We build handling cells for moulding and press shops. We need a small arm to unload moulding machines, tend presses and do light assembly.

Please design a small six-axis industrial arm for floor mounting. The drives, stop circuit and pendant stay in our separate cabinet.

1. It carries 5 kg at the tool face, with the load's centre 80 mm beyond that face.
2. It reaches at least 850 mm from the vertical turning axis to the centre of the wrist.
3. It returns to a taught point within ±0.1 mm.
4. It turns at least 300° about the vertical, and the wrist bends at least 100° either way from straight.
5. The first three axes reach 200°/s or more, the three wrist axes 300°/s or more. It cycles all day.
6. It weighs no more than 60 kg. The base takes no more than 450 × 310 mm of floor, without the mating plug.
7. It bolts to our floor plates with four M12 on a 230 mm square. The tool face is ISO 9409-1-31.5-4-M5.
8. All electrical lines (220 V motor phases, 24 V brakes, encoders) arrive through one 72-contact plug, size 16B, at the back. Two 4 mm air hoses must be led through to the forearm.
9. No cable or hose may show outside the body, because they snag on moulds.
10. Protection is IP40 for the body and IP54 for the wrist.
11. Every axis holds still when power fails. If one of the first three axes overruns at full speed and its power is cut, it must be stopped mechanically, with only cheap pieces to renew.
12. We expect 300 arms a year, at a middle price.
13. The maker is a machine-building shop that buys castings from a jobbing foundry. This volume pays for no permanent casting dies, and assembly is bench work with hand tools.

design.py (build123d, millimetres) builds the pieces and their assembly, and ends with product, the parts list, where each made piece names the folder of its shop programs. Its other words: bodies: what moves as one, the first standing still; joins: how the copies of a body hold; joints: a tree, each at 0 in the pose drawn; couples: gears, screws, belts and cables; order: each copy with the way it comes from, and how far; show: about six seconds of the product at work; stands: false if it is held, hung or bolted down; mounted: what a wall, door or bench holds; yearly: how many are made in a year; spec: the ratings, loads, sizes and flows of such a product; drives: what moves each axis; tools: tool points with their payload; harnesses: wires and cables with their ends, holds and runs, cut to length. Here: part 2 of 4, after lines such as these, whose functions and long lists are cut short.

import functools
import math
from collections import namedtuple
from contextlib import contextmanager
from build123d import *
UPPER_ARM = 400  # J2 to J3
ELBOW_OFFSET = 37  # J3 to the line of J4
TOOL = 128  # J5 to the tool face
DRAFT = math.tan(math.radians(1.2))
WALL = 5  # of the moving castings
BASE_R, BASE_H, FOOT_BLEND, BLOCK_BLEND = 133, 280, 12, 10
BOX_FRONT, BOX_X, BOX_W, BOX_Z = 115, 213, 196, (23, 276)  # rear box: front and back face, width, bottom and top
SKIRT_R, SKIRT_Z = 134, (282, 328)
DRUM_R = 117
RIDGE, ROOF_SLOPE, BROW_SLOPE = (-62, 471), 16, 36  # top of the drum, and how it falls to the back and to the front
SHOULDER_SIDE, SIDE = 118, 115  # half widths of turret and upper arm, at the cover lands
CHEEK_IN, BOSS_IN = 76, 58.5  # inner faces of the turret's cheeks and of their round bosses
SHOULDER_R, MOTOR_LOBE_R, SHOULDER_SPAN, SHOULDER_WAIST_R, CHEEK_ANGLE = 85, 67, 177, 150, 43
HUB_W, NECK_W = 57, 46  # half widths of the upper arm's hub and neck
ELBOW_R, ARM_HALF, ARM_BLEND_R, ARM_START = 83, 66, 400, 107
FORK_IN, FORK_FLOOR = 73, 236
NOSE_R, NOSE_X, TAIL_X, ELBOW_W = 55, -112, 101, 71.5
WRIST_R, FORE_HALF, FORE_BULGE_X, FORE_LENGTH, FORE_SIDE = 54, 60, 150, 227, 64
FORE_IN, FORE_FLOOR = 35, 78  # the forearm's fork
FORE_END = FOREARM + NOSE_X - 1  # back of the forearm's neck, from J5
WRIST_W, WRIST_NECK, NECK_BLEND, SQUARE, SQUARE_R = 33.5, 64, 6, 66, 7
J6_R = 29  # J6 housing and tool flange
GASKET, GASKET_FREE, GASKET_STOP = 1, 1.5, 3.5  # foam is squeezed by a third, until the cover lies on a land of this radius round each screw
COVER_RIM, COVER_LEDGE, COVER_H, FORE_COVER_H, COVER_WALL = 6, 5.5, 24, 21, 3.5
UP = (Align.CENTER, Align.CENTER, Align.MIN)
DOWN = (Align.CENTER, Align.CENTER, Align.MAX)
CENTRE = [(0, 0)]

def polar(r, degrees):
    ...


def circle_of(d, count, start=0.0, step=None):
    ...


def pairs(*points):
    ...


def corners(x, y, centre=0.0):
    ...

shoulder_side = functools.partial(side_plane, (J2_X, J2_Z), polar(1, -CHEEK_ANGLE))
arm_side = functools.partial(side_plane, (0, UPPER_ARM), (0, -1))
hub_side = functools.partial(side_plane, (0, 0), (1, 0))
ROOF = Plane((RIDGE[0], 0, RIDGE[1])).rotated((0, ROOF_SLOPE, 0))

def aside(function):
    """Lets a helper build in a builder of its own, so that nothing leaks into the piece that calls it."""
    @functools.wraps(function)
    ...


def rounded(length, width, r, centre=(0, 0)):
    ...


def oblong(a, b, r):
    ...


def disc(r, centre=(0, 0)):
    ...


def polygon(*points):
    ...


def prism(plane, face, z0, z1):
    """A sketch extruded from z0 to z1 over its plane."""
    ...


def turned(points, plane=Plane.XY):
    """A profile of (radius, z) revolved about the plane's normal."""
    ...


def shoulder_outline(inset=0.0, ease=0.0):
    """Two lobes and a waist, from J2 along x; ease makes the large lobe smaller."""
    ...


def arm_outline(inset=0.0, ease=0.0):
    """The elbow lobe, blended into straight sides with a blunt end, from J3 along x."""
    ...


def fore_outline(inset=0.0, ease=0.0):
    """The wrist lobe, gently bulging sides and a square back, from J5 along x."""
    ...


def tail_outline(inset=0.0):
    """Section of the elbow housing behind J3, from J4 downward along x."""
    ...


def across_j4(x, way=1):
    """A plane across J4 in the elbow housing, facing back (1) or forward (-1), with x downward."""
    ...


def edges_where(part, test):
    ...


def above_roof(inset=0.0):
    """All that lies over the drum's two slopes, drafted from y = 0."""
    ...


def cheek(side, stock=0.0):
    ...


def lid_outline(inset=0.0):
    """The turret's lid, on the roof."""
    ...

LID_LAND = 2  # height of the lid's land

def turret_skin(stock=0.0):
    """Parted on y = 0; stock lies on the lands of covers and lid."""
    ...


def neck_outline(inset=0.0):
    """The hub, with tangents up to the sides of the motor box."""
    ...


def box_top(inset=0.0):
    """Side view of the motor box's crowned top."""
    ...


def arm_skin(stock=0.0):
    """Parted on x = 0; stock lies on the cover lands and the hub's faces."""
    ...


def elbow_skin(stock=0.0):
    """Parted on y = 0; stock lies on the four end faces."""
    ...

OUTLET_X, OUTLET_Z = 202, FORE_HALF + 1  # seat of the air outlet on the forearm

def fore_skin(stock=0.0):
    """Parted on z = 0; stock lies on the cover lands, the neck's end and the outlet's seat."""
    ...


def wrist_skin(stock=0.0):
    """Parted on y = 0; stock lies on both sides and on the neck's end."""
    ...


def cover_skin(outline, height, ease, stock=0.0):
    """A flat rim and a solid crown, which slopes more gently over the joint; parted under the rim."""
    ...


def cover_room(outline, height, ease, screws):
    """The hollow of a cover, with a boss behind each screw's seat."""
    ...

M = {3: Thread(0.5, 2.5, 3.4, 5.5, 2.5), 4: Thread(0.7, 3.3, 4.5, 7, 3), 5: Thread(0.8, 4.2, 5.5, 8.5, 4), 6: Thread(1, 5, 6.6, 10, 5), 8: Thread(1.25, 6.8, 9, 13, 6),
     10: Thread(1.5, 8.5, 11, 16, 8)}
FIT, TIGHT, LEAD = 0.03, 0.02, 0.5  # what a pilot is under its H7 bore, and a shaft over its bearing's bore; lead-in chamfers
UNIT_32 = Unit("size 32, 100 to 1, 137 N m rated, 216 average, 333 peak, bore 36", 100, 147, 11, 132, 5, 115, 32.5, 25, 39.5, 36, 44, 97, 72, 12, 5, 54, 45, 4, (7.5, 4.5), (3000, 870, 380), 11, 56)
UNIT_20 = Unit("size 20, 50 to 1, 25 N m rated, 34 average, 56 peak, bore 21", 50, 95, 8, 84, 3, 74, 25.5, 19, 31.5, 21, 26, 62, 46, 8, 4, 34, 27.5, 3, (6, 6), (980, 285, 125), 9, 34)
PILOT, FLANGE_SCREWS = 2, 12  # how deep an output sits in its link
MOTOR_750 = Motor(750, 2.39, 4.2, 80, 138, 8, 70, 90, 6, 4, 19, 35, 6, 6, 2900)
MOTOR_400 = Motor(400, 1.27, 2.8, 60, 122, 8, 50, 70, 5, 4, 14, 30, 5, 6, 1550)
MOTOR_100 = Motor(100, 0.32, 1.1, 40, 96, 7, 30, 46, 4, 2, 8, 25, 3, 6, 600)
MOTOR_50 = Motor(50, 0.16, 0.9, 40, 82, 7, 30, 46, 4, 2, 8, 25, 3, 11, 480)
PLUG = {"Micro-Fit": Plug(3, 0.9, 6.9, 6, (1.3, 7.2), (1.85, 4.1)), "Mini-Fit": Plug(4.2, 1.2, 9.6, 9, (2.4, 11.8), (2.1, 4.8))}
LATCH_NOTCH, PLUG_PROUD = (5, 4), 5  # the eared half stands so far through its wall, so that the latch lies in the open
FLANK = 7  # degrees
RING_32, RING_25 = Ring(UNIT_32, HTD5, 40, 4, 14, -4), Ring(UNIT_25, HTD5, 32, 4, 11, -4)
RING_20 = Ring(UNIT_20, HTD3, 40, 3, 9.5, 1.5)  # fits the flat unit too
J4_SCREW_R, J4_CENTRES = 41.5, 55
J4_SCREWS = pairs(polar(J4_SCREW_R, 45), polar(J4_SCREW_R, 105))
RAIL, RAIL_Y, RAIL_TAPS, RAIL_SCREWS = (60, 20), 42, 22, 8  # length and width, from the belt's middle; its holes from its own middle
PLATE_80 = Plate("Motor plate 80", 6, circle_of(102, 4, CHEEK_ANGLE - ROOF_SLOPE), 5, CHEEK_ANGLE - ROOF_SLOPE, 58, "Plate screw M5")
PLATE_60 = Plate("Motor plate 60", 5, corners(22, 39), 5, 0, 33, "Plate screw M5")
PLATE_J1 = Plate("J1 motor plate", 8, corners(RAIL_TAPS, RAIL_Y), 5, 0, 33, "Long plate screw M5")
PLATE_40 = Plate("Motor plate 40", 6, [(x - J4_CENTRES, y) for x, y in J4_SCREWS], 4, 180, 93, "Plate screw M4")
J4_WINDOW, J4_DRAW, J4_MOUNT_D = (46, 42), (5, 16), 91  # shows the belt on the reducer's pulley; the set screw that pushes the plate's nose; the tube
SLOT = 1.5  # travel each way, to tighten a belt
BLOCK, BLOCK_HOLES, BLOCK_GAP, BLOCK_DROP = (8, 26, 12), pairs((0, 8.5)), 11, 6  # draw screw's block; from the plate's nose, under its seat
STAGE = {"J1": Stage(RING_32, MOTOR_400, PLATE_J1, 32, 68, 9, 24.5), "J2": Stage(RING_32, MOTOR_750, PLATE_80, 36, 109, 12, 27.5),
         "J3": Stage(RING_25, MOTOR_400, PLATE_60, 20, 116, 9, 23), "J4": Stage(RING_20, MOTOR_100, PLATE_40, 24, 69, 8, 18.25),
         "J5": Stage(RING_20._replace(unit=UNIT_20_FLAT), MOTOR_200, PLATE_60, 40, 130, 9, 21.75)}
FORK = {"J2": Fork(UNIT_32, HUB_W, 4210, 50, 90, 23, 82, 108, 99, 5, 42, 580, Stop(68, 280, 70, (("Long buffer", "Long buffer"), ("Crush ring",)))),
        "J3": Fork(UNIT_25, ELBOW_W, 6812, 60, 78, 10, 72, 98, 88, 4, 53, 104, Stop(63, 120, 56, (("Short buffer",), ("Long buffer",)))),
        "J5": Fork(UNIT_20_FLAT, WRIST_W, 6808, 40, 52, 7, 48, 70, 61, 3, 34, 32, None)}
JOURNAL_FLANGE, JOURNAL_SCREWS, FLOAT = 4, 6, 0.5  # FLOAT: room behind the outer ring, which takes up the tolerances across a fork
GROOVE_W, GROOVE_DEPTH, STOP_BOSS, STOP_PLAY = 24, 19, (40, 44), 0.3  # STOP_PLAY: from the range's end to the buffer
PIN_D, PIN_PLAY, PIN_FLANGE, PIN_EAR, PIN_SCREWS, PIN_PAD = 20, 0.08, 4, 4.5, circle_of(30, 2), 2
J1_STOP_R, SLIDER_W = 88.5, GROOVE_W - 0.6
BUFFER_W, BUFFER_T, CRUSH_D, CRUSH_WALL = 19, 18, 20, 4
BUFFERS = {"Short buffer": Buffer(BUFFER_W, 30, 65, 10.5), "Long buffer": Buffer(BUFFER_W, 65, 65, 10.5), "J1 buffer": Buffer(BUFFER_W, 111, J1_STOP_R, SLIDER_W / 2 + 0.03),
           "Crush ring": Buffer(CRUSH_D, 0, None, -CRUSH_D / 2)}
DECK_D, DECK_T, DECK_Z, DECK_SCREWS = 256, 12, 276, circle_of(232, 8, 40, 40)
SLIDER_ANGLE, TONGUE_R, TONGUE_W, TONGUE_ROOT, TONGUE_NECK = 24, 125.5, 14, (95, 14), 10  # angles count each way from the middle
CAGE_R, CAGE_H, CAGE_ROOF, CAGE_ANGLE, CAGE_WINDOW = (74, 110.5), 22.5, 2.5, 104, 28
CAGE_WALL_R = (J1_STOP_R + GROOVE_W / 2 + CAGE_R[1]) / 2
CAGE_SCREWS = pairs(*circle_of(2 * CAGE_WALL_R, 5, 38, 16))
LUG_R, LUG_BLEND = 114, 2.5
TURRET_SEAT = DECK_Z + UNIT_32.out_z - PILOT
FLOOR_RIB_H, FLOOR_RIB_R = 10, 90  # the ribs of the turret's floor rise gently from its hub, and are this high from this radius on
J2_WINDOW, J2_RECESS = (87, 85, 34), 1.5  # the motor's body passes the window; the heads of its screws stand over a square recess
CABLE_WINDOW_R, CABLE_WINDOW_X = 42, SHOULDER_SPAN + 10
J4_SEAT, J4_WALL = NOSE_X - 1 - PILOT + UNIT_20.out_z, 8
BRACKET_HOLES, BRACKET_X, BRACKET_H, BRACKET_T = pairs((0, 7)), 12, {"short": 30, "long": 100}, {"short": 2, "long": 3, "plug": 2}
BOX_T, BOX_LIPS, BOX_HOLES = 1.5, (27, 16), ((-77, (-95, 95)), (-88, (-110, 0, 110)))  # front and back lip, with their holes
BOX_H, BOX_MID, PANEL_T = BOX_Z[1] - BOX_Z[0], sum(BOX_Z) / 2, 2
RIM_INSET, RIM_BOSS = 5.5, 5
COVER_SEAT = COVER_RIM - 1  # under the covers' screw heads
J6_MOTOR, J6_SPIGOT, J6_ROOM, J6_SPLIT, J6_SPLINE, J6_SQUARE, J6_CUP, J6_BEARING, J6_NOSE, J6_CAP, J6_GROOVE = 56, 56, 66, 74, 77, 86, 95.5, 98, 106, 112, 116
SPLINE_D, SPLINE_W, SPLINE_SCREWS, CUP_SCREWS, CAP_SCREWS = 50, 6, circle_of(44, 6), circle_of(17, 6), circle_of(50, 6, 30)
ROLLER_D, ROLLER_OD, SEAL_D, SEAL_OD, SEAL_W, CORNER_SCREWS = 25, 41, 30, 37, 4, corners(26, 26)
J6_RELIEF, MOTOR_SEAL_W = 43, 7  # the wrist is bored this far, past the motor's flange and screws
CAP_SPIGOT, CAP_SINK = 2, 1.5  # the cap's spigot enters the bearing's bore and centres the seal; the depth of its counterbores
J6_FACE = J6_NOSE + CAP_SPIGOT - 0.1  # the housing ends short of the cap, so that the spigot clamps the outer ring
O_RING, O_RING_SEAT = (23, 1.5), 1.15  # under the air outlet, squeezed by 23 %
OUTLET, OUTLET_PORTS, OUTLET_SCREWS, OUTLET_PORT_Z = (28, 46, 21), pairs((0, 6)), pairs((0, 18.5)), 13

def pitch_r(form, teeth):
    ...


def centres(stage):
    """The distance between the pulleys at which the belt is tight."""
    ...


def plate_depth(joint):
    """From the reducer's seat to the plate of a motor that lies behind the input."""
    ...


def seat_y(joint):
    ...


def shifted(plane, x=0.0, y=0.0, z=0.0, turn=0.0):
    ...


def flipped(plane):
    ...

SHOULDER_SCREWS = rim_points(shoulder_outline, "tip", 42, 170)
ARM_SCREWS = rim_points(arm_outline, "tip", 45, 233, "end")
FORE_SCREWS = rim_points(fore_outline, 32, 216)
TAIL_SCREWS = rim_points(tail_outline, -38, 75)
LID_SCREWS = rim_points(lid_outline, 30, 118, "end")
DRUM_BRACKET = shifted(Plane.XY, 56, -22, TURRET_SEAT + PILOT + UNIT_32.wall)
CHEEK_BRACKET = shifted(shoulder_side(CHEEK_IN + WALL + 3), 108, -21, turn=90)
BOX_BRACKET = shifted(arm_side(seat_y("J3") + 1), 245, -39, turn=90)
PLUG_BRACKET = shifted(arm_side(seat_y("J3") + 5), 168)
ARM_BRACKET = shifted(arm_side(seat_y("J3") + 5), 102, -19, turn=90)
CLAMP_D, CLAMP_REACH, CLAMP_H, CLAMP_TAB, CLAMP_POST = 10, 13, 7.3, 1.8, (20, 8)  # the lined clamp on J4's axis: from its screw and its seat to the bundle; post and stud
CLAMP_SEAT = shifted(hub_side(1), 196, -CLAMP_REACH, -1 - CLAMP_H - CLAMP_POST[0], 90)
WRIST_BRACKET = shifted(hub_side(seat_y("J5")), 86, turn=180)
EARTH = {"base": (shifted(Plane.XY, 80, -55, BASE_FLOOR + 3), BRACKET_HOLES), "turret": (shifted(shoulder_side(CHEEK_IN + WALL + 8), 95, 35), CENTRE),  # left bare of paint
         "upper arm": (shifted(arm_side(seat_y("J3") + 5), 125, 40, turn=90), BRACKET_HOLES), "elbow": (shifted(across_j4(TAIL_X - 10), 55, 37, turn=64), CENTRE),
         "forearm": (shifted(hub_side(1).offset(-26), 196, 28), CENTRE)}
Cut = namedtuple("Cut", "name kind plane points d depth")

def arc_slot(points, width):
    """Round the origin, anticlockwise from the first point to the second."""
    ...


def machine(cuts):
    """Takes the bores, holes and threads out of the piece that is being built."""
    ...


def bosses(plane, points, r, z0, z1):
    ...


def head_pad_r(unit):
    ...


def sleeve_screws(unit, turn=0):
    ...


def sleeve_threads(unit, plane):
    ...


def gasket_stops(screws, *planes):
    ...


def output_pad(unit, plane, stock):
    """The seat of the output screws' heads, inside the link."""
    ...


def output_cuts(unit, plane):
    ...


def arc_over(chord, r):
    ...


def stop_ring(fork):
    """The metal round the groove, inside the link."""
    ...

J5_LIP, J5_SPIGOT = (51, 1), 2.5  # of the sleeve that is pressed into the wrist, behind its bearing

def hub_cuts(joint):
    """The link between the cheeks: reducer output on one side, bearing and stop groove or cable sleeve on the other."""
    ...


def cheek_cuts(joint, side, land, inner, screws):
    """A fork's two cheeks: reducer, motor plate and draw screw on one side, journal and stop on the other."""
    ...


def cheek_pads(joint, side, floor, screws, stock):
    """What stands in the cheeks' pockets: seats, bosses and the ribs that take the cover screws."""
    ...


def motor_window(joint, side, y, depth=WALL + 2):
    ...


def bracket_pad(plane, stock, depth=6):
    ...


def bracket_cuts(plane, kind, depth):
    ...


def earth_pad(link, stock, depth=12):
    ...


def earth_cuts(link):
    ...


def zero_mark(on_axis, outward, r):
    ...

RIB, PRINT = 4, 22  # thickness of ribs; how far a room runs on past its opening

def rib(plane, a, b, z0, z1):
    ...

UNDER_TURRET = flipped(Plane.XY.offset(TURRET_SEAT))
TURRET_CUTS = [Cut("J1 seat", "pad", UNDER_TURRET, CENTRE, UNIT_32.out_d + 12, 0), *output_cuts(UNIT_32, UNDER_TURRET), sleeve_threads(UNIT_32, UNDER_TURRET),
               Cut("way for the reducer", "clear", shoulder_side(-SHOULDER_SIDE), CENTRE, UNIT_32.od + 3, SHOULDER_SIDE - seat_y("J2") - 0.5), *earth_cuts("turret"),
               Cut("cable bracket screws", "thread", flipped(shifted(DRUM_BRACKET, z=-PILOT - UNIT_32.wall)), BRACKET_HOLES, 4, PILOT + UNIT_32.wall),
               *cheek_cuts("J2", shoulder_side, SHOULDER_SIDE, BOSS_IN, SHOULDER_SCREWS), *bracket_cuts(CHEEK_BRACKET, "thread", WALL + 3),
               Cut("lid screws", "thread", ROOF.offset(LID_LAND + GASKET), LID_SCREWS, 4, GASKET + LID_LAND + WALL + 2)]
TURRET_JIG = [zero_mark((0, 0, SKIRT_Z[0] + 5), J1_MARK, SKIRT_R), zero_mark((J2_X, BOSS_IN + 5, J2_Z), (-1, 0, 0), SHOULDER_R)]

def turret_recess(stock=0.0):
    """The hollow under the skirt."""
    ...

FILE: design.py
@functools.cache
def turret_room(stock=0.0):
    floor, ledge, pocket = TURRET_SEAT + UNIT_32.wall - 0.5, SKIRT_Z[1] - WALL, CHEEK_IN + WALL
    with BuildPart() as pockets:
        for s in (1, -1):
            add(prism(shoulder_side(s * pocket), shoulder_outline(WALL), 0, SHOULDER_SIDE + PRINT - pocket))
            add(prism(shoulder_side(s * pocket), disc(SHOULDER_R - WALL - 0.5), seat_y("J2") - 2.5 - pocket, 0))
        add([*cheek_pads("J2", shoulder_side, pocket, SHOULDER_SCREWS, stock), bracket_pad(CHEEK_BRACKET, stock), earth_pad("turret", stock)], mode=Mode.SUBTRACT)
    with BuildPart() as room:
        with BuildSketch(Plane.XZ):
            Polygon((0, floor), (SKIRT_R - WALL, floor), (SKIRT_R - WALL, ledge - 1), (DRUM_R - WALL, ledge + 1), (DRUM_R - WALL, RIDGE[1]), (0, RIDGE[1]), align=None)
            fillet([v for v in vertices() if v.X > 1 and v.Y < ledge + 2], 4)
        revolve(axis=Axis.Z)
        add([above_roof(WALL), cheek(1), cheek(-1), output_pad(UNIT_32, UNDER_TURRET, stock), bracket_pad(DRUM_BRACKET, 0)], mode=Mode.SUBTRACT)
        ramp = polygon((head_pad_r(UNIT_32), floor - 1), (SKIRT_R, floor - 1), (SKIRT_R, floor + FLOOR_RIB_H), (FLOOR_RIB_R, floor + FLOOR_RIB_H))
        add([prism(Plane.XZ.rotated((0, 0, a)), ramp, -RIB / 2, RIB / 2) for a in (0, 105, 150, 210, 255, 310)], mode=Mode.SUBTRACT)
        add(prism(ROOF, lid_outline(11), -12, PRINT))
        add(pockets.part)
        add(motor_window("J2", shoulder_side, pocket, J2_RECESS))
        add(prism(shifted(shoulder_side(-pocket), centres(STAGE["J2"]), turn=PLATE_80.turn), rounded(*J2_WINDOW), -WALL - 2, 1))
        add(prism(shoulder_side(pocket), disc(CABLE_WINDOW_R, (CABLE_WINDOW_X, 0)), -WALL - 2, 1))
    return room.part


def make_turret():
    with BuildPart() as turret:
        add(turret_skin())
        add([turret_room(), turret_recess()], mode=Mode.SUBTRACT)
        add([*gasket_stops(SHOULDER_SCREWS, shoulder_side(SHOULDER_SIDE), shoulder_side(-SHOULDER_SIDE)), *gasket_stops(LID_SCREWS, ROOF.offset(LID_LAND))])
        machine(TURRET_CUTS + TURRET_JIG)
    return turret.part


ARM_CUTS = [*hub_cuts("J2"), *cheek_cuts("J3", arm_side, SIDE, FORK_IN, ARM_SCREWS), *bracket_cuts(ARM_BRACKET, "tap", 7.5), *bracket_cuts(BOX_BRACKET, "thread", WALL + 3),
            *bracket_cuts(PLUG_BRACKET, "tap", 7.5), *earth_cuts("upper arm")]
# Ways for the melt: the fillet round each cheek's floor leads from the risers to the cover screws' ribs, and webs lead on to the bosses of motor plate and draw block
FEED_FILLET, FEED_WEB = 8, 8
ARM_JIG = [zero_mark((0, HUB_W - 5, 0), (-1, 0, 0), SHOULDER_R), zero_mark((0, FORK_IN + 4, UPPER_ARM), (0, 0, 1), ELBOW_R)]


@functools.cache
def arm_room(stock=0.0):
    pocket, fork = seat_y("J3") - 2, FORK["J2"]
    with BuildPart() as pockets:
        for s in (1, -1):
            add(prism(arm_side(s * pocket), arm_outline(WALL), 0, SIDE + PRINT - pocket))
        fillet(edges_where(pockets.part, lambda p: abs(abs(p.Y) - pocket) < 0.01), FEED_FILLET)
        add([*cheek_pads("J3", arm_side, pocket, ARM_SCREWS, stock), earth_pad("upper arm", stock)], mode=Mode.SUBTRACT)
        add([bracket_pad(seat, stock, 9) for seat in (BOX_BRACKET, PLUG_BRACKET, ARM_BRACKET)], mode=Mode.SUBTRACT)
        add([rib(arm_side(s * pocket), (x, -ELBOW_R), (x, ELBOW_R), -1, 10) for s in (1, -1) for x in (80, 155)], mode=Mode.SUBTRACT)
        motor, block = centres(STAGE["J3"]), -PLATE_60.nose - BLOCK_GAP
        webs = [oblong((x, y), (x, math.copysign(ARM_HALF, y)), FEED_WEB / 2) for x, y in PLATE_60.slots]  # to the rim
        webs += [oblong((block, y), (UPPER_ARM - FORK_FLOOR + WALL - motor, y), FEED_WEB / 2) for _, y in BLOCK_HOLES]  # to where the motor box's top joins
        add([prism(shifted(arm_side(-pocket), motor), web, -1, FEED_WEB) for web in webs], mode=Mode.SUBTRACT)
    with BuildPart() as room:
        add(prism(arm_side(pocket - WALL), arm_outline(WALL), 2 * (WALL - pocket), 0))  # motor box
        add(prism(Plane.XZ, box_top(WALL), -SIDE, SIDE), mode=Mode.INTERSECT)
        add(prism(Plane.XZ, neck_outline(WALL + 0.5), WALL + 1 - NECK_W, NECK_W - WALL - 1))
        add(prism(hub_side(HUB_W), disc(SHOULDER_R - WALL), 8 - 2 * HUB_W, -fork.width))
        flare = turned([(0, 0), (SHOULDER_R + 3, 0), (SHOULDER_R - WALL - 1, 9), (0, 9)], hub_side(WALL + 2 - NECK_W))
        add(flare & prism(Plane.XZ, neck_outline(WALL + 1), -HUB_W, HUB_W))  # keeps the wall even where the hub meets the neck
        add([output_pad(fork.unit, hub_side(-HUB_W), stock), prism(hub_side(HUB_W), disc(SHOULDER_R), -fork.width - 3, 0)], mode=Mode.SUBTRACT)
        add(pockets.part)
        add(motor_window("J3", arm_side, pocket))
        add(prism(arm_side(pocket), rounded(92, 64, 16, (226, 0)), -WALL - 2, 1))  # cable window
    return room.part


def make_upper_arm():
    with BuildPart() as arm:
        add(arm_skin())
        add(arm_room(), mode=Mode.SUBTRACT)
        add(gasket_stops(ARM_SCREWS, arm_side(SIDE), arm_side(-SIDE)))
        machine(ARM_CUTS + ARM_JIG)
    return arm.part


J4_FACE = across_j4(J4_SEAT, -1)
ELBOW_CUTS = [*hub_cuts("J3"), Cut("J4 recess", "pocket", across_j4(NOSE_X, -1), CENTRE, UNIT_20.od + 3, J4_SEAT - NOSE_X), Cut("J4 pilot", "fit", J4_FACE, CENTRE, UNIT_20.body, J4_WALL + 3),
              Cut("seat of the motor mount", "back", J4_FACE, CENTRE, J4_MOUNT_D + 2, J4_WALL), Cut("J4 reducer screws", "thread", J4_FACE, circle_of(UNIT_20.pcd, FLANGE_SCREWS), UNIT_20.m, J4_WALL),
              Cut("motor plate screws", "thread", J4_FACE, J4_SCREWS, 4, J4_WALL), Cut("lid screws", "tap", across_j4(TAIL_X + GASKET), TAIL_SCREWS, 4, 10), *earth_cuts("elbow")]
DRAW_SEAT, DRAW_BOSS = Plane((J4_SEAT + plate_depth("J4") + PLATE_40.thick / 2, 0, ELBOW_OFFSET + NOSE_R)), 8  # over the J4 motor plate
ELBOW_JIG = [Cut("J4 draw screw", "thread", DRAW_SEAT, CENTRE, J4_DRAW[0], DRAW_BOSS), zero_mark((0, ELBOW_W - 13, 0), (0, 0, 1), ELBOW_R - 2), zero_mark((NOSE_X + 4, 0, ELBOW_OFFSET), (0, 1, 0), NOSE_R)]


@functools.cache
def elbow_room(stock=0.0):
    fork = FORK["J3"]
    ends = 7 - ELBOW_W, ELBOW_W - fork.width - 3
    with BuildPart() as room:
        with BuildSketch():  # follows the drum's draft, for an even wall
            Polygon((0, ends[0]), *[(ELBOW_R - 1 - WALL - DRAFT * abs(y), y) for y in (ends[0], 0, ends[1])], (0, ends[1]), align=None)
            fillet([v for v in vertices() if v.X > 1 and abs(v.Y) > 1], 5)
        revolve(axis=Axis.Y)
        add(prism(across_j4(0), disc(NOSE_R - WALL), J4_SEAT + J4_WALL - 1.5, 0))
        add(prism(across_j4(0), tail_outline(WALL), 0, TAIL_X + PRINT))
        add([output_pad(fork.unit, hub_side(-ELBOW_W), stock), prism(J4_FACE, disc(J4_MOUNT_D / 2 + 1), -J4_WALL - stock, 0), *bosses(across_j4(TAIL_X), TAIL_SCREWS, RIM_BOSS, -16, 40)], mode=Mode.SUBTRACT)
        add([stop_ring(fork), earth_pad("elbow", stock, 14), prism(EARTH["elbow"][0], oblong((0, 0), (10, 0), 6), -14, -1), *bosses(DRAW_SEAT, CENTRE, 6, -DRAW_BOSS, 0)], mode=Mode.SUBTRACT)
    return room.part


def make_elbow_housing():
    with BuildPart() as elbow:
        add(elbow_skin())
        add(elbow_room(), mode=Mode.SUBTRACT)
        add(gasket_stops(TAIL_SCREWS, across_j4(TAIL_X)))
        machine(ELBOW_CUTS + ELBOW_JIG)
    return elbow.part


NECK_END, OUTLET_SEAT, ACCESS_D = Plane((FORE_END, 0, 0), x_dir=(0, 0, -1), z_dir=(1, 0, 0)), Plane((OUTLET_X, 0, OUTLET_Z)), 56
FORE_CUTS = [*output_cuts(UNIT_20, NECK_END), sleeve_threads(UNIT_20, NECK_END), *cheek_cuts("J5", hub_side, FORE_SIDE, FORE_IN, FORE_SCREWS), *bracket_cuts(WRIST_BRACKET, "tap", 7.5),
             Cut("seat of the clamp's post", "pad", CLAMP_SEAT, CENTRE, 15, 0), Cut("clamp's post", "tap", CLAMP_SEAT, CENTRE, 5, CLAMP_POST[1] + 1.5),
             Cut("way for the air fittings", "pocket", OUTLET_SEAT, CENTRE, O_RING[0] - 0.5, WALL + 4), Cut("air outlet screws", "thread", OUTLET_SEAT, OUTLET_SCREWS, 4, WALL + 3), *earth_cuts("forearm")]
FORE_JIG = [zero_mark((FORE_END - 4, 0, 0), (0, 1, 0), NOSE_R), zero_mark((0, FORE_IN + 5, 0), (0, 0, 1), WRIST_R + 0.5)]


@functools.cache
def fore_room(stock=0.0):
    pocket = seat_y("J5") - 3
    with BuildPart() as room:
        add(prism(Plane.XZ, fore_outline(WALL), -FORE_SIDE - PRINT, FORE_SIDE + PRINT))
        Box(2 * (FORE_FLOOR + WALL + 1), 2 * pocket, 3 * FORE_HALF, mode=Mode.SUBTRACT)  # the fork's walls
        with Locations((0, WALL / 2 - pocket, 0)):
            Box(3 * FORE_LENGTH, WALL, 3 * FORE_HALF, mode=Mode.SUBTRACT)  # the wall that carries the motor
        add(prism(Plane.YZ, disc(pocket - WALL - 1), FORE_LENGTH - 15, FORE_END - 8))
        add(prism(Plane.YZ, disc(NOSE_R - WALL), FORE_LENGTH + 0.5, FORE_END - 8))
        add([*cheek_pads("J5", hub_side, pocket, FORE_SCREWS, stock), output_pad(UNIT_20, NECK_END, stock), bracket_pad(WRIST_BRACKET, stock, 13), prism(CLAMP_SEAT, disc(7.5), -11, stock)], mode=Mode.SUBTRACT)
        add(earth_pad("forearm", stock, 13), mode=Mode.SUBTRACT)
        add(motor_window("J5", hub_side, pocket))
        add(prism(Plane.YZ, disc(ACCESS_D / 2), FORE_FLOOR - 5, FORE_FLOOR + WALL + 2))  # the driver's way to the J4 output screws
    return room.part


def make_forearm():
    with BuildPart() as forearm:
        add(fore_skin())
        add(fore_room(), mode=Mode.SUBTRACT)
        add(gasket_stops(FORE_SCREWS, hub_side(FORE_SIDE), hub_side(-FORE_SIDE)))
        machine(FORE_CUTS + FORE_JIG)
    return forearm.part


def along_tool(t):
    return flipped(Plane.XY.offset(-t))


WRIST_CUTS = [*hub_cuts("J5"), Cut("J6 pilot", "fit", along_tool(WRIST_NECK), CENTRE, J6_SPIGOT, WRIST_NECK - J6_RELIEF), Cut("J6 screws", "tap", along_tool(WRIST_NECK), CORNER_SCREWS, 4, 10)]
WRIST_JIG = [zero_mark((0, WRIST_W - 5, 0), (0, 0, 1), WRIST_R - 1.5)]


@functools.cache
def wrist_room(stock=0.0):
    fork = FORK["J5"]
    with BuildPart() as room:
        add(prism(hub_side(WRIST_W), disc(WRIST_R - 1 - WALL), 7 - 2 * WRIST_W, -fork.width - FLOAT - J5_LIP[1] - J5_SPIGOT))
        fillet(room.edges().filter_by(GeomType.CIRCLE), 3)
        add(prism(Plane.XY, rounded(48, 46, 18, (0, -0.5)), -WRIST_NECK - PRINT, 0))
        add(output_pad(fork.unit, hub_side(-WRIST_W), min(stock, 2)), mode=Mode.SUBTRACT)
    return room.part


def make_wrist_body():
    with BuildPart() as wrist:
        add(wrist_skin())
        add(wrist_room(), mode=Mode.SUBTRACT)
        machine(WRIST_CUTS + WRIST_JIG)
    return wrist.part


Cover = namedtuple("Cover", "outline height ease screws")
SHOULDER_COVER, ARM_COVER, FORE_COVER = Cover(shoulder_outline, COVER_H, 9, SHOULDER_SCREWS), Cover(arm_outline, COVER_H, 9, ARM_SCREWS), Cover(fore_outline, FORE_COVER_H, 2, FORE_SCREWS)


def cover_cuts(cover):
    return [Cut("screw seats", "pocket", Plane.XY.offset(cover.height), cover.screws, 8, cover.height - COVER_SEAT), Cut("screw holes", "drill", Plane.XY.offset(COVER_SEAT), cover.screws, M[4].clear, COVER_SEAT)]


def side_cover(cover):
    with BuildPart() as piece:
        add(cover_skin(*cover[:3]))
        add(cover_room(*cover[:3], tuple(cover.screws)), mode=Mode.SUBTRACT)
        machine(cover_cuts(cover))
    return piece.part


def make_shoulder_cover():
    return side_cover(SHOULDER_COVER)


def make_arm_cover():
    return side_cover(ARM_COVER)


def make_forearm_cover():
    return side_cover(FORE_COVER)


# ---------------------------------------------------------------- sheet pieces
def gasket(outline, screws, width=8):
    """Drawn at its free thickness; it passes inside the screws, so that their holes lie outside the seal."""
    edge = outline(-3).outer_wire()
    with BuildPart() as piece:
        with BuildSketch():
            add(outline())
            add(outline(width), mode=Mode.SUBTRACT)
            with Locations(*screws):
                Circle(2 * GASKET_STOP)
            add(outline(0.5), mode=Mode.INTERSECT)
            add([oblong(screw, tuple(edge.closest_points((*screw, 0))[0])[:2], GASKET_STOP + 0.1) for screw in screws], mode=Mode.SUBTRACT)
        extrude(amount=GASKET_FREE)
    return piece.part


def make_shoulder_gasket():
    return gasket(shoulder_outline, SHOULDER_SCREWS)


def make_arm_gasket():
    return gasket(arm_outline, ARM_SCREWS)


def make_forearm_gasket():
    return gasket(fore_outline, FORE_SCREWS)


def make_turret_gasket():
    return gasket(lid_outline, LID_SCREWS, 11)


def make_elbow_gasket():
    return gasket(tail_outline, TAIL_SCREWS)


LID_T = 2


def lid(outline, screws):
    with BuildPart() as piece:
        with BuildSketch():
            add(outline(0.5))
            with Locations(*screws):
                Circle(M[4].clear / 2, mode=Mode.SUBTRACT)
        extrude(amount=LID_T)
    return piece.part


def make_turret_lid():
    return lid(lid_outline, LID_SCREWS)


def make_elbow_lid():
    return lid(tail_outline, TAIL_SCREWS)


def motor_screws(motor, turn=0):
    return circle_of(motor.pcd, motor.screws, 45 + turn)


J4_BRACKET = flipped(shifted(Plane.XY, 9 - PLATE_40.nose))  # on the back of the J4 motor plate


def plate_cuts(plate, motor):
    cuts = [Cut("motor pilot", "fit", flipped(Plane.XY), CENTRE, motor.pilot, plate.thick + 0.5), Cut("motor screws", "thread", flipped(Plane.XY), [(x, -y) for x, y in motor_screws(motor, plate.turn)], motor.m, plate.thick)]
    return cuts + [Cut("cable bracket screws", "thread", J4_BRACKET, BRACKET_HOLES, 4, plate.thick)] * (plate is PLATE_40)


def motor_plate(plate, motor, outline):
    with BuildPart() as piece:
        with BuildSketch():
            add(outline)
            with Locations(*plate.slots):
                SlotCenterToCenter(2 * SLOT, max(M[plate.m].clear, 0.725 * plate.thick), mode=Mode.SUBTRACT)
        extrude(amount=plate.thick)
        machine(plate_cuts(plate, motor))
    return piece.part


def make_motor_plate_80():
    with BuildSketch() as outline:
        RectangleRounded(84, 84, 14, rotation=PLATE_80.turn)
        for turn in (0, 90):
            SlotCenterToCenter(102, 16, rotation=PLATE_80.turn + turn)
        RectangleRounded(PLATE_80.nose, 16, 3, align=(Align.MAX, Align.CENTER))  # the draw screw pushes here
    return motor_plate(PLATE_80, MOTOR_750, outline.sketch)


def make_motor_plate_60():
    return motor_plate(PLATE_60, MOTOR_400, rounded(2 * PLATE_60.nose, 94, 8))


def make_j1_motor_plate():
    return motor_plate(PLATE_J1, MOTOR_400, rounded(2 * PLATE_J1.nose, 2 * RAIL_Y + RAIL[1], 8))

def make_motor_plate_40():
    x, y = PLATE_40.slots[2]
    half = [(22, 22), (0, 26), (-36, y + 5.5), (x - 9, y + 5.5), (-PLATE_40.nose, 20)]
    with BuildSketch() as outline:
        Polygon(*half, *[(x, -y) for x, y in half[::-1]], align=None)
        fillet(outline.vertices(), 5)
        with Locations((2 - J4_CENTRES, 0)):
            RectangleRounded(*J4_WINDOW, 10, mode=Mode.SUBTRACT)
    return motor_plate(PLATE_40, MOTOR_100, outline.sketch)


@aside
def angle_section(t, a, b):
    """A bent section with its outer corner at the origin, legs a along x and b along y, and an inner radius of one thickness."""
    with BuildSketch() as sketch:
        Polygon((0, 0), (a, 0), (a, t), (t, t), (t, b), (0, b), align=None)
        fillet(sketch.vertices().sort_by_distance((t, t, 0))[0], t)
        fillet(sketch.vertices().sort_by_distance((0, 0, 0))[0], 2 * t)
    return sketch.face()


BRACKET_FOOT, BRACKET_W, BRACKET_NECK, BRACKET_SHOULDER, BRACKET_TAPER = 18, 26, 10, 13, 42


@aside
def bracket_outline(kind, bottom=0.0, shift=0.0):
    """The short bracket has a bridge for the tie of a bundle that crosses it, the long one a headed tongue for a bundle that runs along it."""
    top, shoulder, side = BRACKET_H[kind] + shift, BRACKET_SHOULDER + shift, BRACKET_W / 2
    tongue = [(side, shoulder), (BRACKET_NECK / 2, shoulder + BRACKET_TAPER), (BRACKET_NECK / 2, top - 4), (8, top - 4), (8, top)]
    half = [(side, bottom), *(tongue if kind == "long" else [(side, top)])]
    with BuildSketch() as sketch:
        Polygon(*half, *[(-x, y) for x, y in half[::-1]], align=None)
        fillet([v for v in sketch.vertices() if v.Y > bottom + 1], 1.2 if kind == "long" else 4)
        if kind == "short":
            with Locations((0, top - 12)):
                SlotOverall(14, 6, mode=Mode.SUBTRACT)
    return sketch.face()


def angle_bracket(t, outline, holes=BRACKET_HOLES, hole=M[4].clear):
    box = outline.bounding_box()
    with BuildPart() as bracket:
        add(prism(Plane((BRACKET_X, 0, 0), x_dir=(-1, 0, 0), z_dir=(0, 1, 0)), angle_section(t, BRACKET_FOOT, box.max.Y), box.min.X, box.max.X))
        add(prism(Plane.YZ, outline, -BRACKET_FOOT, BRACKET_FOOT), mode=Mode.INTERSECT)
        with Locations(*holes):
            Hole(hole / 2)
    return bracket.part


def make_short_cable_bracket():
    return angle_bracket(BRACKET_T["short"], bracket_outline("short"))


def make_long_cable_bracket():
    return angle_bracket(BRACKET_T["long"], bracket_outline("long"))


# The brackets on which the harnesses part: the wall's two sides and height, each plug's place, series and pins in a row, air unions, and the foot's holes.
PlugWall = namedtuple("PlugWall", "sides height plugs unions holes hole")
UNION_HOLE, PLUG_UNIONS, BOX_STUDS, STUD_HOLE = 12.5, [(28, 16), (28, 36)], pairs((0, 25)), 6
PLUG_WALLS = {"Lower plug bracket": PlugWall((-36, 36), 62, {"lower power": ((0, 46), "Mini-Fit", 9), "lower encoder": ((0, 22), "Micro-Fit", 12)}, [], BOX_STUDS, STUD_HOLE),
              "Upper plug bracket": PlugWall((-36, 36), 62, {"upper power": ((0, 46), "Micro-Fit", 9), "upper encoder": ((0, 22), "Micro-Fit", 11)}, [], BOX_STUDS, STUD_HOLE),
              "Plug bracket": PlugWall((-42, 42), 46, {"power": ((-12, 16), "Micro-Fit", 9), "encoder": ((-12, 34), "Micro-Fit", 11)}, PLUG_UNIONS, BRACKET_HOLES, M[4].clear),
              "Wrist plug bracket": PlugWall((-48, 13), 24, {"J6 power": ((-19, 13), "Micro-Fit", 3), "J6 encoder": ((-37, 13), "Micro-Fit", 4)}, [], BRACKET_HOLES, M[4].clear)}


@aside
def plug_bracket_outline(wall, bottom=0.0, shift=0.0):
    with BuildSketch() as sketch:
        with Locations((wall.sides[0], bottom)):
            Rectangle(wall.sides[1] - wall.sides[0], wall.height + shift - bottom, align=Align.MIN)
        fillet(sketch.vertices().group_by(Axis.Y)[-1], 4)
        for x, y in wall.unions:
            with Locations((x, y + shift)):
                Circle(UNION_HOLE / 2, mode=Mode.SUBTRACT)
        for (x, y), series, pins in wall.plugs.values():
            plug = PLUG[series]
            width, height = pins * plug.pitch + plug.window[0], plug.window[1]
            with Locations((x, y + shift)):
                Rectangle(width, height, mode=Mode.SUBTRACT)
                Rectangle(width + 2 * plug.ear[0], plug.ear[1], mode=Mode.SUBTRACT)
                Rectangle(LATCH_NOTCH[0], height / 2 + LATCH_NOTCH[1], align=(Align.CENTER, Align.MIN), mode=Mode.SUBTRACT)
    return sketch.face()


def plug_bracket(name):
    wall = PLUG_WALLS[name]
    return angle_bracket(BRACKET_T["plug"], plug_bracket_outline(wall), wall.holes, wall.hole)


def make_lower_plug_bracket():
    return plug_bracket("Lower plug bracket")


def make_upper_plug_bracket():
    return plug_bracket("Upper plug bracket")


def make_plug_bracket():
    return plug_bracket("Plug bracket")


def make_wrist_plug_bracket():
    return plug_bracket("Wrist plug bracket")


CLINCH_HOLE, BOX_ARC, BOX_TAPE = 5.4, BASE_R + 2, (3, 6)  # foam tape on the base closes the gap to the box's roof and floor


def make_box_half():
    """One side of the rear box with its roof; the second copy is turned over and makes the other side and the floor."""
    y, z, bend = -BOX_W / 2, BOX_H / 2, 2 * BOX_T
    with BuildPart() as half:
        add(prism(Plane((0, y, z), x_dir=(0, 0, -1), z_dir=(1, 0, 0)), angle_section(BOX_T, BOX_H, 10), BOX_FRONT + bend, BOX_X - bend))
        with BuildSketch(Plane.XY.offset(z)):
            Polygon((BOX_FRONT, y + bend + 0.5), (BOX_X, y + bend + 0.5), (BOX_X, -y - BOX_T), (BOX_FRONT, -y - BOX_T), align=None)
            Circle(BOX_ARC, mode=Mode.SUBTRACT)
        extrude(amount=-BOX_T)
        for x, way, lip, (hole_y, heights), d in zip((BOX_FRONT, BOX_X), (1, -1), BOX_LIPS, BOX_HOLES, (6, CLINCH_HOLE)):
            ends = sorted((-way * (z - 2), way * (z - bend - 0.5)))
            add(prism(Plane((x, y, 0), x_dir=(way, 0, 0), z_dir=(0, 0, way)), angle_section(BOX_T, 10, lip), *ends))
            add(bosses(Plane.YZ.offset(x), [(hole_y, h) for h in heights], d / 2, -2, 2), mode=Mode.SUBTRACT)
    return half.part


# The connector plate's face: x across, y up.
SOCKET_AT, SOCKET_CUT, SOCKET_SCREWS = (0, -50), (35, 86), [(x, y - 50) for x, y in corners(16, 51.5)]
BOARD, BOARD_AT, BOARD_HOLES, BOARD_RISE = (64, 40), (0, 70), corners(27, 15), 8
UNIONS, CELL_STUDS, EARTH_STUDS, PANEL_BRACKET = [(45, -85), (-45, -85)], [(45, 95), (-45, 95)], [(48, -30), (-48, -30)], (20, 24)
PANEL_BRACKET_HOLES = [(PANEL_BRACKET[0] + x, PANEL_BRACKET[1] + y) for x, y in BRACKET_HOLES]
PANEL_SCREWS = [(s * BOX_HOLES[1][0], z) for s in (1, -1) for z in BOX_HOLES[1][1]]
BOARD_POSTS = [(BOARD_AT[0] + x, BOARD_AT[1] + y) for x, y in BOARD_HOLES]


def make_connector_plate():
    with BuildPart() as plate:
        with BuildSketch():
            RectangleRounded(BOX_W + 4, BOX_H + 4, 3)
            with Locations(SOCKET_AT):
                RectangleRounded(*SOCKET_CUT, 2, mode=Mode.SUBTRACT)  # size 16B bulkhead housing
            for points, d in ((PANEL_SCREWS, 5), (SOCKET_SCREWS, CLINCH_HOLE), (BOARD_POSTS, 4.2), (UNIONS, UNION_HOLE), (CELL_STUDS + PANEL_BRACKET_HOLES, M[4].clear)):
                with Locations(*points):
                    Circle(d / 2, mode=Mode.SUBTRACT)
        extrude(amount=PANEL_T)
    return plate.part


# ---------------------------------------------------------------- turned and milled pieces
def edged(points):
    """A profile of (radius, z), in which a third number is a chamfer at that corner."""
    out = []
    for k, (r, z, *size) in enumerate(points):
        here = Vector(r, z)
        ways = [(Vector(*points[(k + s) % len(points)][:2]) - here).normalized() for s in (-1, 1)]
        out += [tuple(here + way * size[0])[:2] for way in ways] if size else [(r, z)]
    return out


def lathe_piece(profile, cuts=()):
    with BuildPart() as piece:
        with BuildSketch(Plane.XZ):
            add(polygon(*edged(profile)))
        revolve(axis=Axis.Z)
        machine(cuts)
    return piece.part


J1_RAIL_SCREWS = corners(RAIL_SCREWS, RAIL_Y, centres(STAGE["J1"]))
DECK = [(0, -DECK_T), (DECK_D / 2 - 0.05, -DECK_T, LEAD), (DECK_D / 2 - 0.05, -DECK_T / 2), (DECK_D / 2 - 0.5, -DECK_T / 2), (DECK_D / 2 - 0.5, 0), (0, 0)]
DECK_CUTS = [Cut("reducer pilot", "fit", Plane.XY, CENTRE, UNIT_32.body, DECK_T + 0.5), Cut("stop cage screws", "drill", Plane.XY, CAGE_SCREWS, M[5].clear, DECK_T),
             Cut("reducer screws", "thread", Plane.XY, circle_of(UNIT_32.pcd, FLANGE_SCREWS, 15), 5, DECK_T), Cut("motor rail screws", "thread", Plane.XY, J1_RAIL_SCREWS, 6, DECK_T),
             Cut("counterbores", "pocket", Plane.XY, DECK_SCREWS, 11, 6.5), Cut("deck screws", "drill", Plane.XY.offset(-6.5), DECK_SCREWS, M[6].clear, DECK_T - 6.5)]


def make_deck():
    return lathe_piece(DECK, DECK_CUTS)


RAIL_H, RAIL_SINK = plate_depth("J1") - DECK_T, 7
RAIL_CUTS = [Cut("counterbores", "pocket", Plane.XY.offset(RAIL_H), circle_of(2 * RAIL_SCREWS, 2), 11, RAIL_SINK),
             Cut("screw holes", "drill", Plane.XY.offset(RAIL_H - RAIL_SINK), circle_of(2 * RAIL_SCREWS, 2), M[6].clear, RAIL_H - RAIL_SINK),
             Cut("motor plate screws", "tap", Plane.XY.offset(RAIL_H), circle_of(2 * RAIL_TAPS, 2), PLATE_J1.m, 13)]


def make_j1_motor_rail():
    with BuildPart() as rail:
        Box(*RAIL, RAIL_H, align=UP)
        machine(RAIL_CUTS)
    return rail.part


# The J4 motor mount slides over the reducer's body and is clamped by the motor plate's screws; z = 0 lies on the elbow's wall.
MOUNT_L, MOUNT_BORE, MOUNT_WINDOW = plate_depth("J4") - J4_WALL, UNIT_20.body + 0.1, (40, 24)  # the window lets belt and motor pulley through
J4_MOUNT = [(MOUNT_BORE / 2, 0, LEAD), (J4_MOUNT_D / 2, 0, LEAD), (J4_MOUNT_D / 2, MOUNT_L, 0.3), (MOUNT_BORE / 2, MOUNT_L, 0.3)]
MOUNT_CUTS = [Cut("screw holes", "drill", Plane.XY.offset(MOUNT_L), J4_SCREWS, M[4].clear, MOUNT_L)]


def make_j4_motor_mount():
    with BuildPart() as mount:
        add(lathe_piece(J4_MOUNT, MOUNT_CUTS))
        with Locations((J4_MOUNT_D / 2, 0, MOUNT_L)):
            Box(J4_MOUNT_D / 2, *MOUNT_WINDOW, align=DOWN, mode=Mode.SUBTRACT)
    return mount.part


def each_way(r, degrees):
    return [polar(r, -degrees), polar(r, degrees)]


J1_BUFFER_ANGLE = SLIDER_ANGLE + math.degrees(arc_over(BUFFERS["J1 buffer"].span, J1_STOP_R) / J1_STOP_R)  # of its round back
CAGE_OUTLINE = arc_slot(each_way(sum(CAGE_R) / 2, CAGE_ANGLE), CAGE_R[1] - CAGE_R[0])
CAGE_CUTS = [Cut("channel", "groove", flipped(Plane.XY), each_way(J1_STOP_R, J1_BUFFER_ANGLE - math.degrees((GROOVE_W - BUFFER_W) / 2 / J1_STOP_R)), GROOVE_W, CAGE_H - CAGE_ROOF),
             Cut("window for the tongue", "groove", flipped(Plane.XY), each_way(CAGE_WALL_R, CAGE_WINDOW), 18, TONGUE_NECK + 0.5), Cut("screws", "tap", flipped(Plane.XY), CAGE_SCREWS, 5, 14.5)]
STOP_BLOCK_CUTS = [Cut("way for the cage's wall", "groove", Plane.XY.offset(BUFFER_T), each_way(CAGE_WALL_R, 10), 11, BUFFER_T - TONGUE_NECK)]


def make_j1_stop_cage():
    with BuildPart() as cage:
        extrude(CAGE_OUTLINE, CAGE_H, (0, 0, 1))
        machine(CAGE_CUTS)
    return cage.part


@aside
def stop_block_outline():
    half = [TONGUE_ROOT, (LUG_R - 1.5, TONGUE_W / 2), (TONGUE_R, TONGUE_W / 2)]
    with BuildSketch() as sketch:
        add(arc_slot(each_way(J1_STOP_R, SLIDER_ANGLE), SLIDER_W))
        Polygon(*[(x, -y) for x, y in half], *half[::-1], align=None)
        fillet([v for v in sketch.vertices() if TONGUE_ROOT[0] < v.X < LUG_R], 6.5)
        fillet(sketch.vertices().group_by(Axis.X)[-1], 1.5)
    return sketch.face()


def make_j1_stop_block():
    with BuildPart() as block:
        extrude(stop_block_outline(), BUFFER_T, (0, 0, 1))
        machine(STOP_BLOCK_CUTS)
    return block.part


@aside
def buffer_outline(name):
    """From the round back at the origin along x to the hollow seat."""
    width, span, r, seat = BUFFERS[name]
    with BuildLine() as middle:
        RadiusArc((0, 0), (span, 0), r)
    with BuildSketch() as sketch:
        SlotArc(middle.edge(), width)
        with Locations((span, 0)):
            Circle(seat, mode=Mode.SUBTRACT)
        fillet(sketch.vertices().sort_by_distance((span, 0, 0))[:2], 1)
    return sketch.face()


def groove_buffer(name):
    with BuildPart() as buffer:
        extrude(buffer_outline(name), BUFFER_T, (0, 0, 1))
    return buffer.part


def make_j1_buffer():
    return groove_buffer("J1 buffer")


def make_short_buffer():
    return groove_buffer("Short buffer")


def make_long_buffer():
    return groove_buffer("Long buffer")


CRUSH_RING = [(CRUSH_D / 2 - CRUSH_WALL, 0, 0.3), (CRUSH_D / 2, 0, 0.3), (CRUSH_D / 2, BUFFER_T, 0.3), (CRUSH_D / 2 - CRUSH_WALL, BUFFER_T, 0.3)]


def make_crush_ring():
    """It springs back from the drive's peak torque, and yields from about 10 kN."""
    return lathe_piece(CRUSH_RING)


@aside
def eared(r, screws, ear):
    """A rim with two ears."""
    with BuildSketch() as sketch:
        Circle(r)
        add(oblong(*screws, ear))
        fillet([side.vertices().sort_by_distance((0, 0, 0))[0] for side in sketch.edges().filter_by(GeomType.LINE)], 3.1)
    return sketch.face()


def flanged_piece(profile, cuts, outline, thick):
    """Turned with a round flange over z = 0, which is then cut to an outline."""
    with BuildPart() as piece:
        add(lathe_piece(profile, cuts))
        with BuildSketch():
            Circle(max(r for r, *_ in profile) + 1)
            add(outline, mode=Mode.SUBTRACT)
        extrude(amount=thick, mode=Mode.SUBTRACT)
    return piece.part


PIN_OUTLINE, PIN_BLANK_R = eared(PIN_D / 2 + 0.5, PIN_SCREWS, PIN_EAR), PIN_SCREWS[0][0] + PIN_EAR + 0.5
PIN_CUTS = [Cut("screw holes", "drill", Plane.XY.offset(PIN_FLANGE), PIN_SCREWS, M[4].clear, PIN_FLANGE)]


def pin_profile(joint):
    r, length = (PIN_D - PIN_PLAY) / 2, FORK[joint].stop.length
    return [(0, -length), (r, -length, 1), (r, 0), (PIN_BLANK_R, 0), (PIN_BLANK_R, PIN_FLANGE, 0.3), (0, PIN_FLANGE)]


def make_j2_stop_pin():
    return flanged_piece(pin_profile("J2"), PIN_CUTS, PIN_OUTLINE, PIN_FLANGE)


def make_j3_stop_pin():
    return flanged_piece(pin_profile("J3"), PIN_CUTS, PIN_OUTLINE, PIN_FLANGE)


def journal_profile(joint):
    """z = 0 under the flange; the pilot has play, so that the bearing centres the journal before its screws are tightened; the mouths are broken widely for the cables."""
    fork = FORK[joint]
    link, pilot, seat = fork.half - seat_y(joint), (fork.od - 0.12) / 2, (fork.d + TIGHT) / 2
    return [(fork.bore / 2, link - fork.width, 1), (seat, link - fork.width, LEAD), (seat, link), (fork.d / 2 + 2, link), (fork.d / 2 + 2, link + 2), (pilot, link + 2, LEAD), (pilot, 0),
            (fork.flange / 2, 0, 0.3), (fork.flange / 2, JOURNAL_FLANGE, LEAD), (fork.bore / 2, JOURNAL_FLANGE, 2.5)]


def journal_cuts(joint):
    return [Cut("screw holes", "drill", Plane.XY.offset(JOURNAL_FLANGE), circle_of(FORK[joint].pcd, JOURNAL_SCREWS, 30), M[FORK[joint].m].clear, JOURNAL_FLANGE)]


def make_j2_journal():
    return lathe_piece(journal_profile("J2"), journal_cuts("J2"))


def make_j3_journal():
    return lathe_piece(journal_profile("J3"), journal_cuts("J3"))


def make_j5_journal():
    return lathe_piece(journal_profile("J5"), journal_cuts("J5"))


def tip_r(form, teeth):
    return round(pitch_r(form, teeth) - form.land, 2)


def half_groove(form, teeth, off=0.0):
    """One side of the groove on x, or of a line that far off it: the centres of root and tip radius, and where root, flank and tip radius end."""
    r, along, across = tip_r(form, teeth), Vector(*polar(1, FLANK)), Vector(*polar(1, FLANK + 90))
    root = Vector(r - form.depth + form.root, 0)
    beside = root + across * (form.root + form.corner)
    corner = beside + along * (math.sqrt((r - form.corner) ** 2 - beside.dot(across) ** 2) - beside.dot(along))
    return root, corner, root + across * (form.root - off), corner - across * (form.corner + off), corner.normalized() * (r + off)


def between_teeth(form, teeth, z0, z1):
    """All that is cut from a round blank to leave the teeth."""
    r, (_, corner, a, b, c) = tip_r(form, teeth), half_groove(form, teeth)
    crest = corner + ((b + c) / 2 - corner).normalized() * form.corner
    a2, b2, c2, crest2 = (Vector(p.X, -p.Y) for p in (a, b, c, crest))
    one = [Edge.make_three_point_arc(c2, crest2, b2), Edge.make_line(b2, a2), Edge.make_three_point_arc(a2, (r - form.depth, 0), a), Edge.make_line(a, b),
           Edge.make_three_point_arc(b, crest, c), Edge.make_three_point_arc(c, polar(r, 180 / teeth), c2.rotate(Axis.Z, 360 / teeth))]
    outline = Wire([edge.rotate(Axis.Z, k * 360 / teeth) for k in range(teeth) for edge in one])
    return prism(Plane.XY, Face(Wire.make_circle(r + 3), [outline]), z0, z1)


def ring_profile(ring):
    """The turned blank; z = 0 lies on the input shaft's end."""
    unit, r, top = ring.unit, tip_r(ring.form, ring.teeth) + ring.form.blank, ring.collar + ring.face
    return [(unit.bore / 2, 0), (unit.in_d / 2, 0), (unit.in_d / 2, -ring.recess, 0.3), (r, -ring.recess, LEAD), (r, top, LEAD), (unit.bore / 2, top, 0.3)]


def ring_cuts(ring):
    return [Cut("screw holes", "drill", Plane.XY.offset(ring.collar + ring.face), circle_of(ring.unit.in_pcd, 6), M[ring.unit.in_m].clear, ring.collar + ring.face)]


def reducer_pulley(ring):
    with BuildPart() as pulley:
        add(lathe_piece(ring_profile(ring), ring_cuts(ring)))
        add(between_teeth(ring.form, ring.teeth, ring.collar, ring.collar + ring.face), mode=Mode.SUBTRACT)
    return pulley.part


def make_reducer_pulley_32():
    return reducer_pulley(RING_32)


def make_reducer_pulley_25():
    return reducer_pulley(RING_25)


def make_reducer_pulley_20():
    return reducer_pulley(RING_20)


SLEEVE_FLANGE = 3


def sleeve_profile(ring, wall):
    """Lines the spinning bore of a reducer; z = 0 is the inside of the wall that its head sits in."""
    unit = ring.unit
    r, head, end = unit.bore / 2 - 0.5, unit.hole / 2 - 0.05, -(unit.wall + unit.out_z + unit.in_z + ring.collar + ring.face + 6)
    return [(r - wall, end, LEAD), (r, end, 0.3), (r, 2.5 - unit.wall), (head, 2.5 - unit.wall, LEAD), (head, 0), (unit.hole / 2 + 9, 0), (unit.hole / 2 + 9, SLEEVE_FLANGE, 0.3), (r - wall, SLEEVE_FLANGE, 3)]


J1_SLEEVE, J4_SLEEVE = sleeve_profile(RING_32, 2), sleeve_profile(RING_20, 1.5)


def sleeve_outline(unit):
    """Its ears reach between the heads of the output screws."""
    return eared(unit.hole / 2 + 2, sleeve_screws(unit), 4)


def sleeve_cuts(unit):
    return [Cut("screw holes", "drill", Plane.XY.offset(SLEEVE_FLANGE), sleeve_screws(unit), M[3].clear, SLEEVE_FLANGE)]


def sleeve(profile, unit):
    return flanged_piece(profile, sleeve_cuts(unit), sleeve_outline(unit), SLEEVE_FLANGE)


def make_j1_sleeve():
    return sleeve(J1_SLEEVE, UNIT_32)


def make_j4_sleeve():
    return sleeve(J4_SLEEVE, UNIT_20)


# The J5 sleeve turns with the wrist inside the journal, and the J6 leads are tied onto its rim; z = 0 lies under the lip.
J5_TUBE, J5_TIE_Z, J5_SEAT = (28, 32.5, 33), 27, FORK["J5"].shoulder + 0.06  # bore, outside and height; the seat is a press fit
J5_SLEEVE = [(J5_TUBE[0] / 2, -J5_SPIGOT, LEAD), (J5_SEAT / 2, -J5_SPIGOT, 0.3), (J5_SEAT / 2, 0), (J5_LIP[0] / 2, 0), (J5_LIP[0] / 2, J5_LIP[1], 0.3),
             (J5_TUBE[1] / 2, J5_LIP[1]), (J5_TUBE[1] / 2, J5_TUBE[2], LEAD), (J5_TUBE[0] / 2, J5_TUBE[2], 1.2)]
J5_SLEEVE_SEAT = shifted(hub_side(WRIST_W - FORK["J5"].width - FLOAT - J5_LIP[1]), turn=-140)
J5_SLEEVE_JIG = [Cut("tie hole", "drill", Plane.YZ.offset(J5_TUBE[1] / 2), [(0, J5_TIE_Z)], 5.5, 4)]


def make_j5_sleeve():
    return lathe_piece(J5_SLEEVE, J5_SLEEVE_JIG)


BLOCK_CUTS = [Cut("screw holes", "drill", Plane.XY.offset(BLOCK[2]), BLOCK_HOLES, M[4].clear, BLOCK[2]), Cut("draw screw", "thread", Plane.YZ.offset(BLOCK[0] / 2), [(0, BLOCK_DROP + 2)], 4, BLOCK[0])]


def make_draw_block():
    with BuildPart() as block:
        Box(*BLOCK, align=UP)
        machine(BLOCK_CUTS)
    return block.part


ADAPTER_CUTS = [Cut("spline pilot", "fit", along_tool(J6_SPLIT), CENTRE, SPLINE_D, J6_SPLIT - J6_ROOM), Cut("motor pilot and seal seat", "fit", along_tool(J6_ROOM), CENTRE, MOTOR_50.pilot, J6_ROOM - J6_MOTOR + 0.5),
                Cut("corner screws", "drill", along_tool(J6_SPLIT), CORNER_SCREWS, M[4].clear, J6_SPLIT - WRIST_NECK), Cut("motor screws", "tap", Plane.XY.offset(-J6_MOTOR), motor_screws(MOTOR_50), 4, 6.2)]


def make_j6_adapter():
    with BuildPart() as adapter:
        with BuildSketch(along_tool(WRIST_NECK)):
            RectangleRounded(SQUARE, SQUARE, SQUARE_R)
        extrude(amount=J6_SPLIT - WRIST_NECK)
        with BuildSketch(along_tool(J6_MOTOR)):
            Circle((J6_SPIGOT - FIT) / 2)
        extrude(amount=WRIST_NECK - J6_MOTOR)
        chamfer(adapter.edges().sort_by(Axis.Z)[-1], LEAD)
        machine(ADAPTER_CUTS)
    return adapter.part


CUP_ROOM = 38  # bored with the spline's seat; the bearing's seat is centred on it
HOUSING_CUTS = [Cut("bearing seat", "fit", along_tool(J6_FACE), CENTRE, ROLLER_OD, J6_FACE - J6_BEARING),
                Cut("cap screws", "tap", along_tool(J6_FACE), CAP_SCREWS, 3, 8.5), Cut("corner screws", "drill", Plane.XY.offset(-J6_SPLIT), CORNER_SCREWS, M[4].clear, J6_SQUARE - J6_SPLIT),
                Cut("spline seat", "fit", Plane.XY.offset(-J6_SPLIT), CENTRE, SPLINE_D, J6_SPLINE - J6_SPLIT), Cut("spline screws", "tap", Plane.XY.offset(-J6_SPLINE), SPLINE_SCREWS, 3, 7.5),
                Cut("room for the flexspline", "fit", Plane.XY.offset(-J6_SPLINE), CENTRE, CUP_ROOM, J6_BEARING - J6_SPLINE + 1)]
HOUSING_JIG = [zero_mark((0, 0, 4 - J6_NOSE), (1, 0, 0), J6_R)]


def make_j6_housing():
    with BuildPart() as housing:
        with BuildSketch(along_tool(J6_SPLIT)):
            RectangleRounded(SQUARE, SQUARE, SQUARE_R)
        extrude(amount=J6_SQUARE - J6_SPLIT)
        with BuildSketch(along_tool(J6_SQUARE)):
            Circle(J6_R)
        extrude(amount=J6_FACE - J6_SQUARE)
        chamfer(housing.edges().sort_by(Axis.Z)[0], LEAD)
        machine(HOUSING_CUTS + HOUSING_JIG)
    return housing.part


CAP = [(SEAL_OD / 2, -J6_CAP, LEAD), (J6_R, -J6_CAP, LEAD), (J6_R, -J6_NOSE - CAP_SPIGOT, 0.3), ((ROLLER_OD - FIT) / 2, -J6_NOSE - CAP_SPIGOT),
       ((ROLLER_OD - FIT) / 2, -J6_NOSE, 0.2), (SEAL_OD / 2, -J6_NOSE, 0.2)]
CAP_CUTS = [Cut("counterbores", "pocket", along_tool(J6_CAP), CAP_SCREWS, 6, CAP_SINK),
            Cut("screw holes", "drill", along_tool(J6_CAP - CAP_SINK), CAP_SCREWS, M[3].clear, J6_CAP - CAP_SINK - J6_NOSE - CAP_SPIGOT)]
CUP_PILOT, CUP_WASHER = 11, (23, 1.2)
ROLLER_SEAT = ROLLER_D - 0.01  # g6: the slim inner ring is clamped from the side, since a press would jam its rollers
ROLLER_NIP = 0.02  # the seat is 0.01 to 0.03 shorter than its own inner ring: the clamp ring springs by that much, then lies solid on the flange
CLAMP_RING = [(CUP_PILOT / 2 + 0.05, -J6_BEARING, 0.3), (SEAL_D / 2 - 0.5, -J6_BEARING, 0.3), (SEAL_D / 2 - 0.5, -J6_CUP, 0.3), (CUP_PILOT / 2 + 0.05, -J6_CUP, 0.3)]
CLAMP_RING_CUTS = [Cut("screw holes", "drill", Plane.XY.offset(-J6_CUP), CUP_SCREWS, M[3].clear, J6_BEARING - J6_CUP)]
TOOL_PILOT = 40, 6  # h8, and its length: a tool may be centred on it
FLANGE = [(0, 5 - TOOL), (10, 5 - TOOL), (10, -TOOL, LEAD), ((TOOL_PILOT[0] - FIT) / 2, -TOOL, LEAD), ((TOOL_PILOT[0] - FIT) / 2, TOOL_PILOT[1] - TOOL), (J6_R, TOOL_PILOT[1] - TOOL, LEAD), (J6_R, -J6_GROOVE, LEAD), (21, -J6_GROOVE), (21, -J6_CAP - 1.5, 0.3), (SEAL_D / 2, -J6_CAP - 1.5), (SEAL_D / 2, -J6_NOSE, LEAD),
          (ROLLER_SEAT / 2, -J6_NOSE), (ROLLER_SEAT / 2, -J6_BEARING - ROLLER_NIP, LEAD), ((CUP_PILOT - FIT) / 2, -J6_BEARING - ROLLER_NIP), ((CUP_PILOT - FIT) / 2, 2 - J6_CUP, LEAD), (0, 2 - J6_CUP)]
FLANGE_CUTS = [Cut("tool screws", "tap", along_tool(TOOL), circle_of(31.5, 4, 45), 5, 9), Cut("dowel hole", "ream", along_tool(TOOL), [(31.5 / 2, 0)], 5, 7),
               Cut("flexspline screws", "tap", Plane.XY.offset(-J6_BEARING - ROLLER_NIP), CUP_SCREWS, 3, 8)]
FLANGE_JIG = [zero_mark((0, 0, -J6_GROOVE - 3), (1, 0, 0), J6_R)]


def make_j6_cap():
    return lathe_piece(CAP, CAP_CUTS)


def make_j6_clamp_ring():
    return lathe_piece(CLAMP_RING, CLAMP_RING_CUTS)


def make_j6_cup_washer():
    """Spreads the screws' force over the flexspline's boss."""
    with BuildPart() as washer:
        with BuildSketch():
            Circle(CUP_WASHER[0] / 2)
            with Locations(*CUP_SCREWS):
                Circle(M[3].clear / 2, mode=Mode.SUBTRACT)
        extrude(amount=CUP_WASHER[1])
    return washer.part


def make_tool_flange():
    return lathe_piece(FLANGE, FLANGE_CUTS + FLANGE_JIG)


OUTLET_HEAD, OUTLET_FOOT = 26, 7
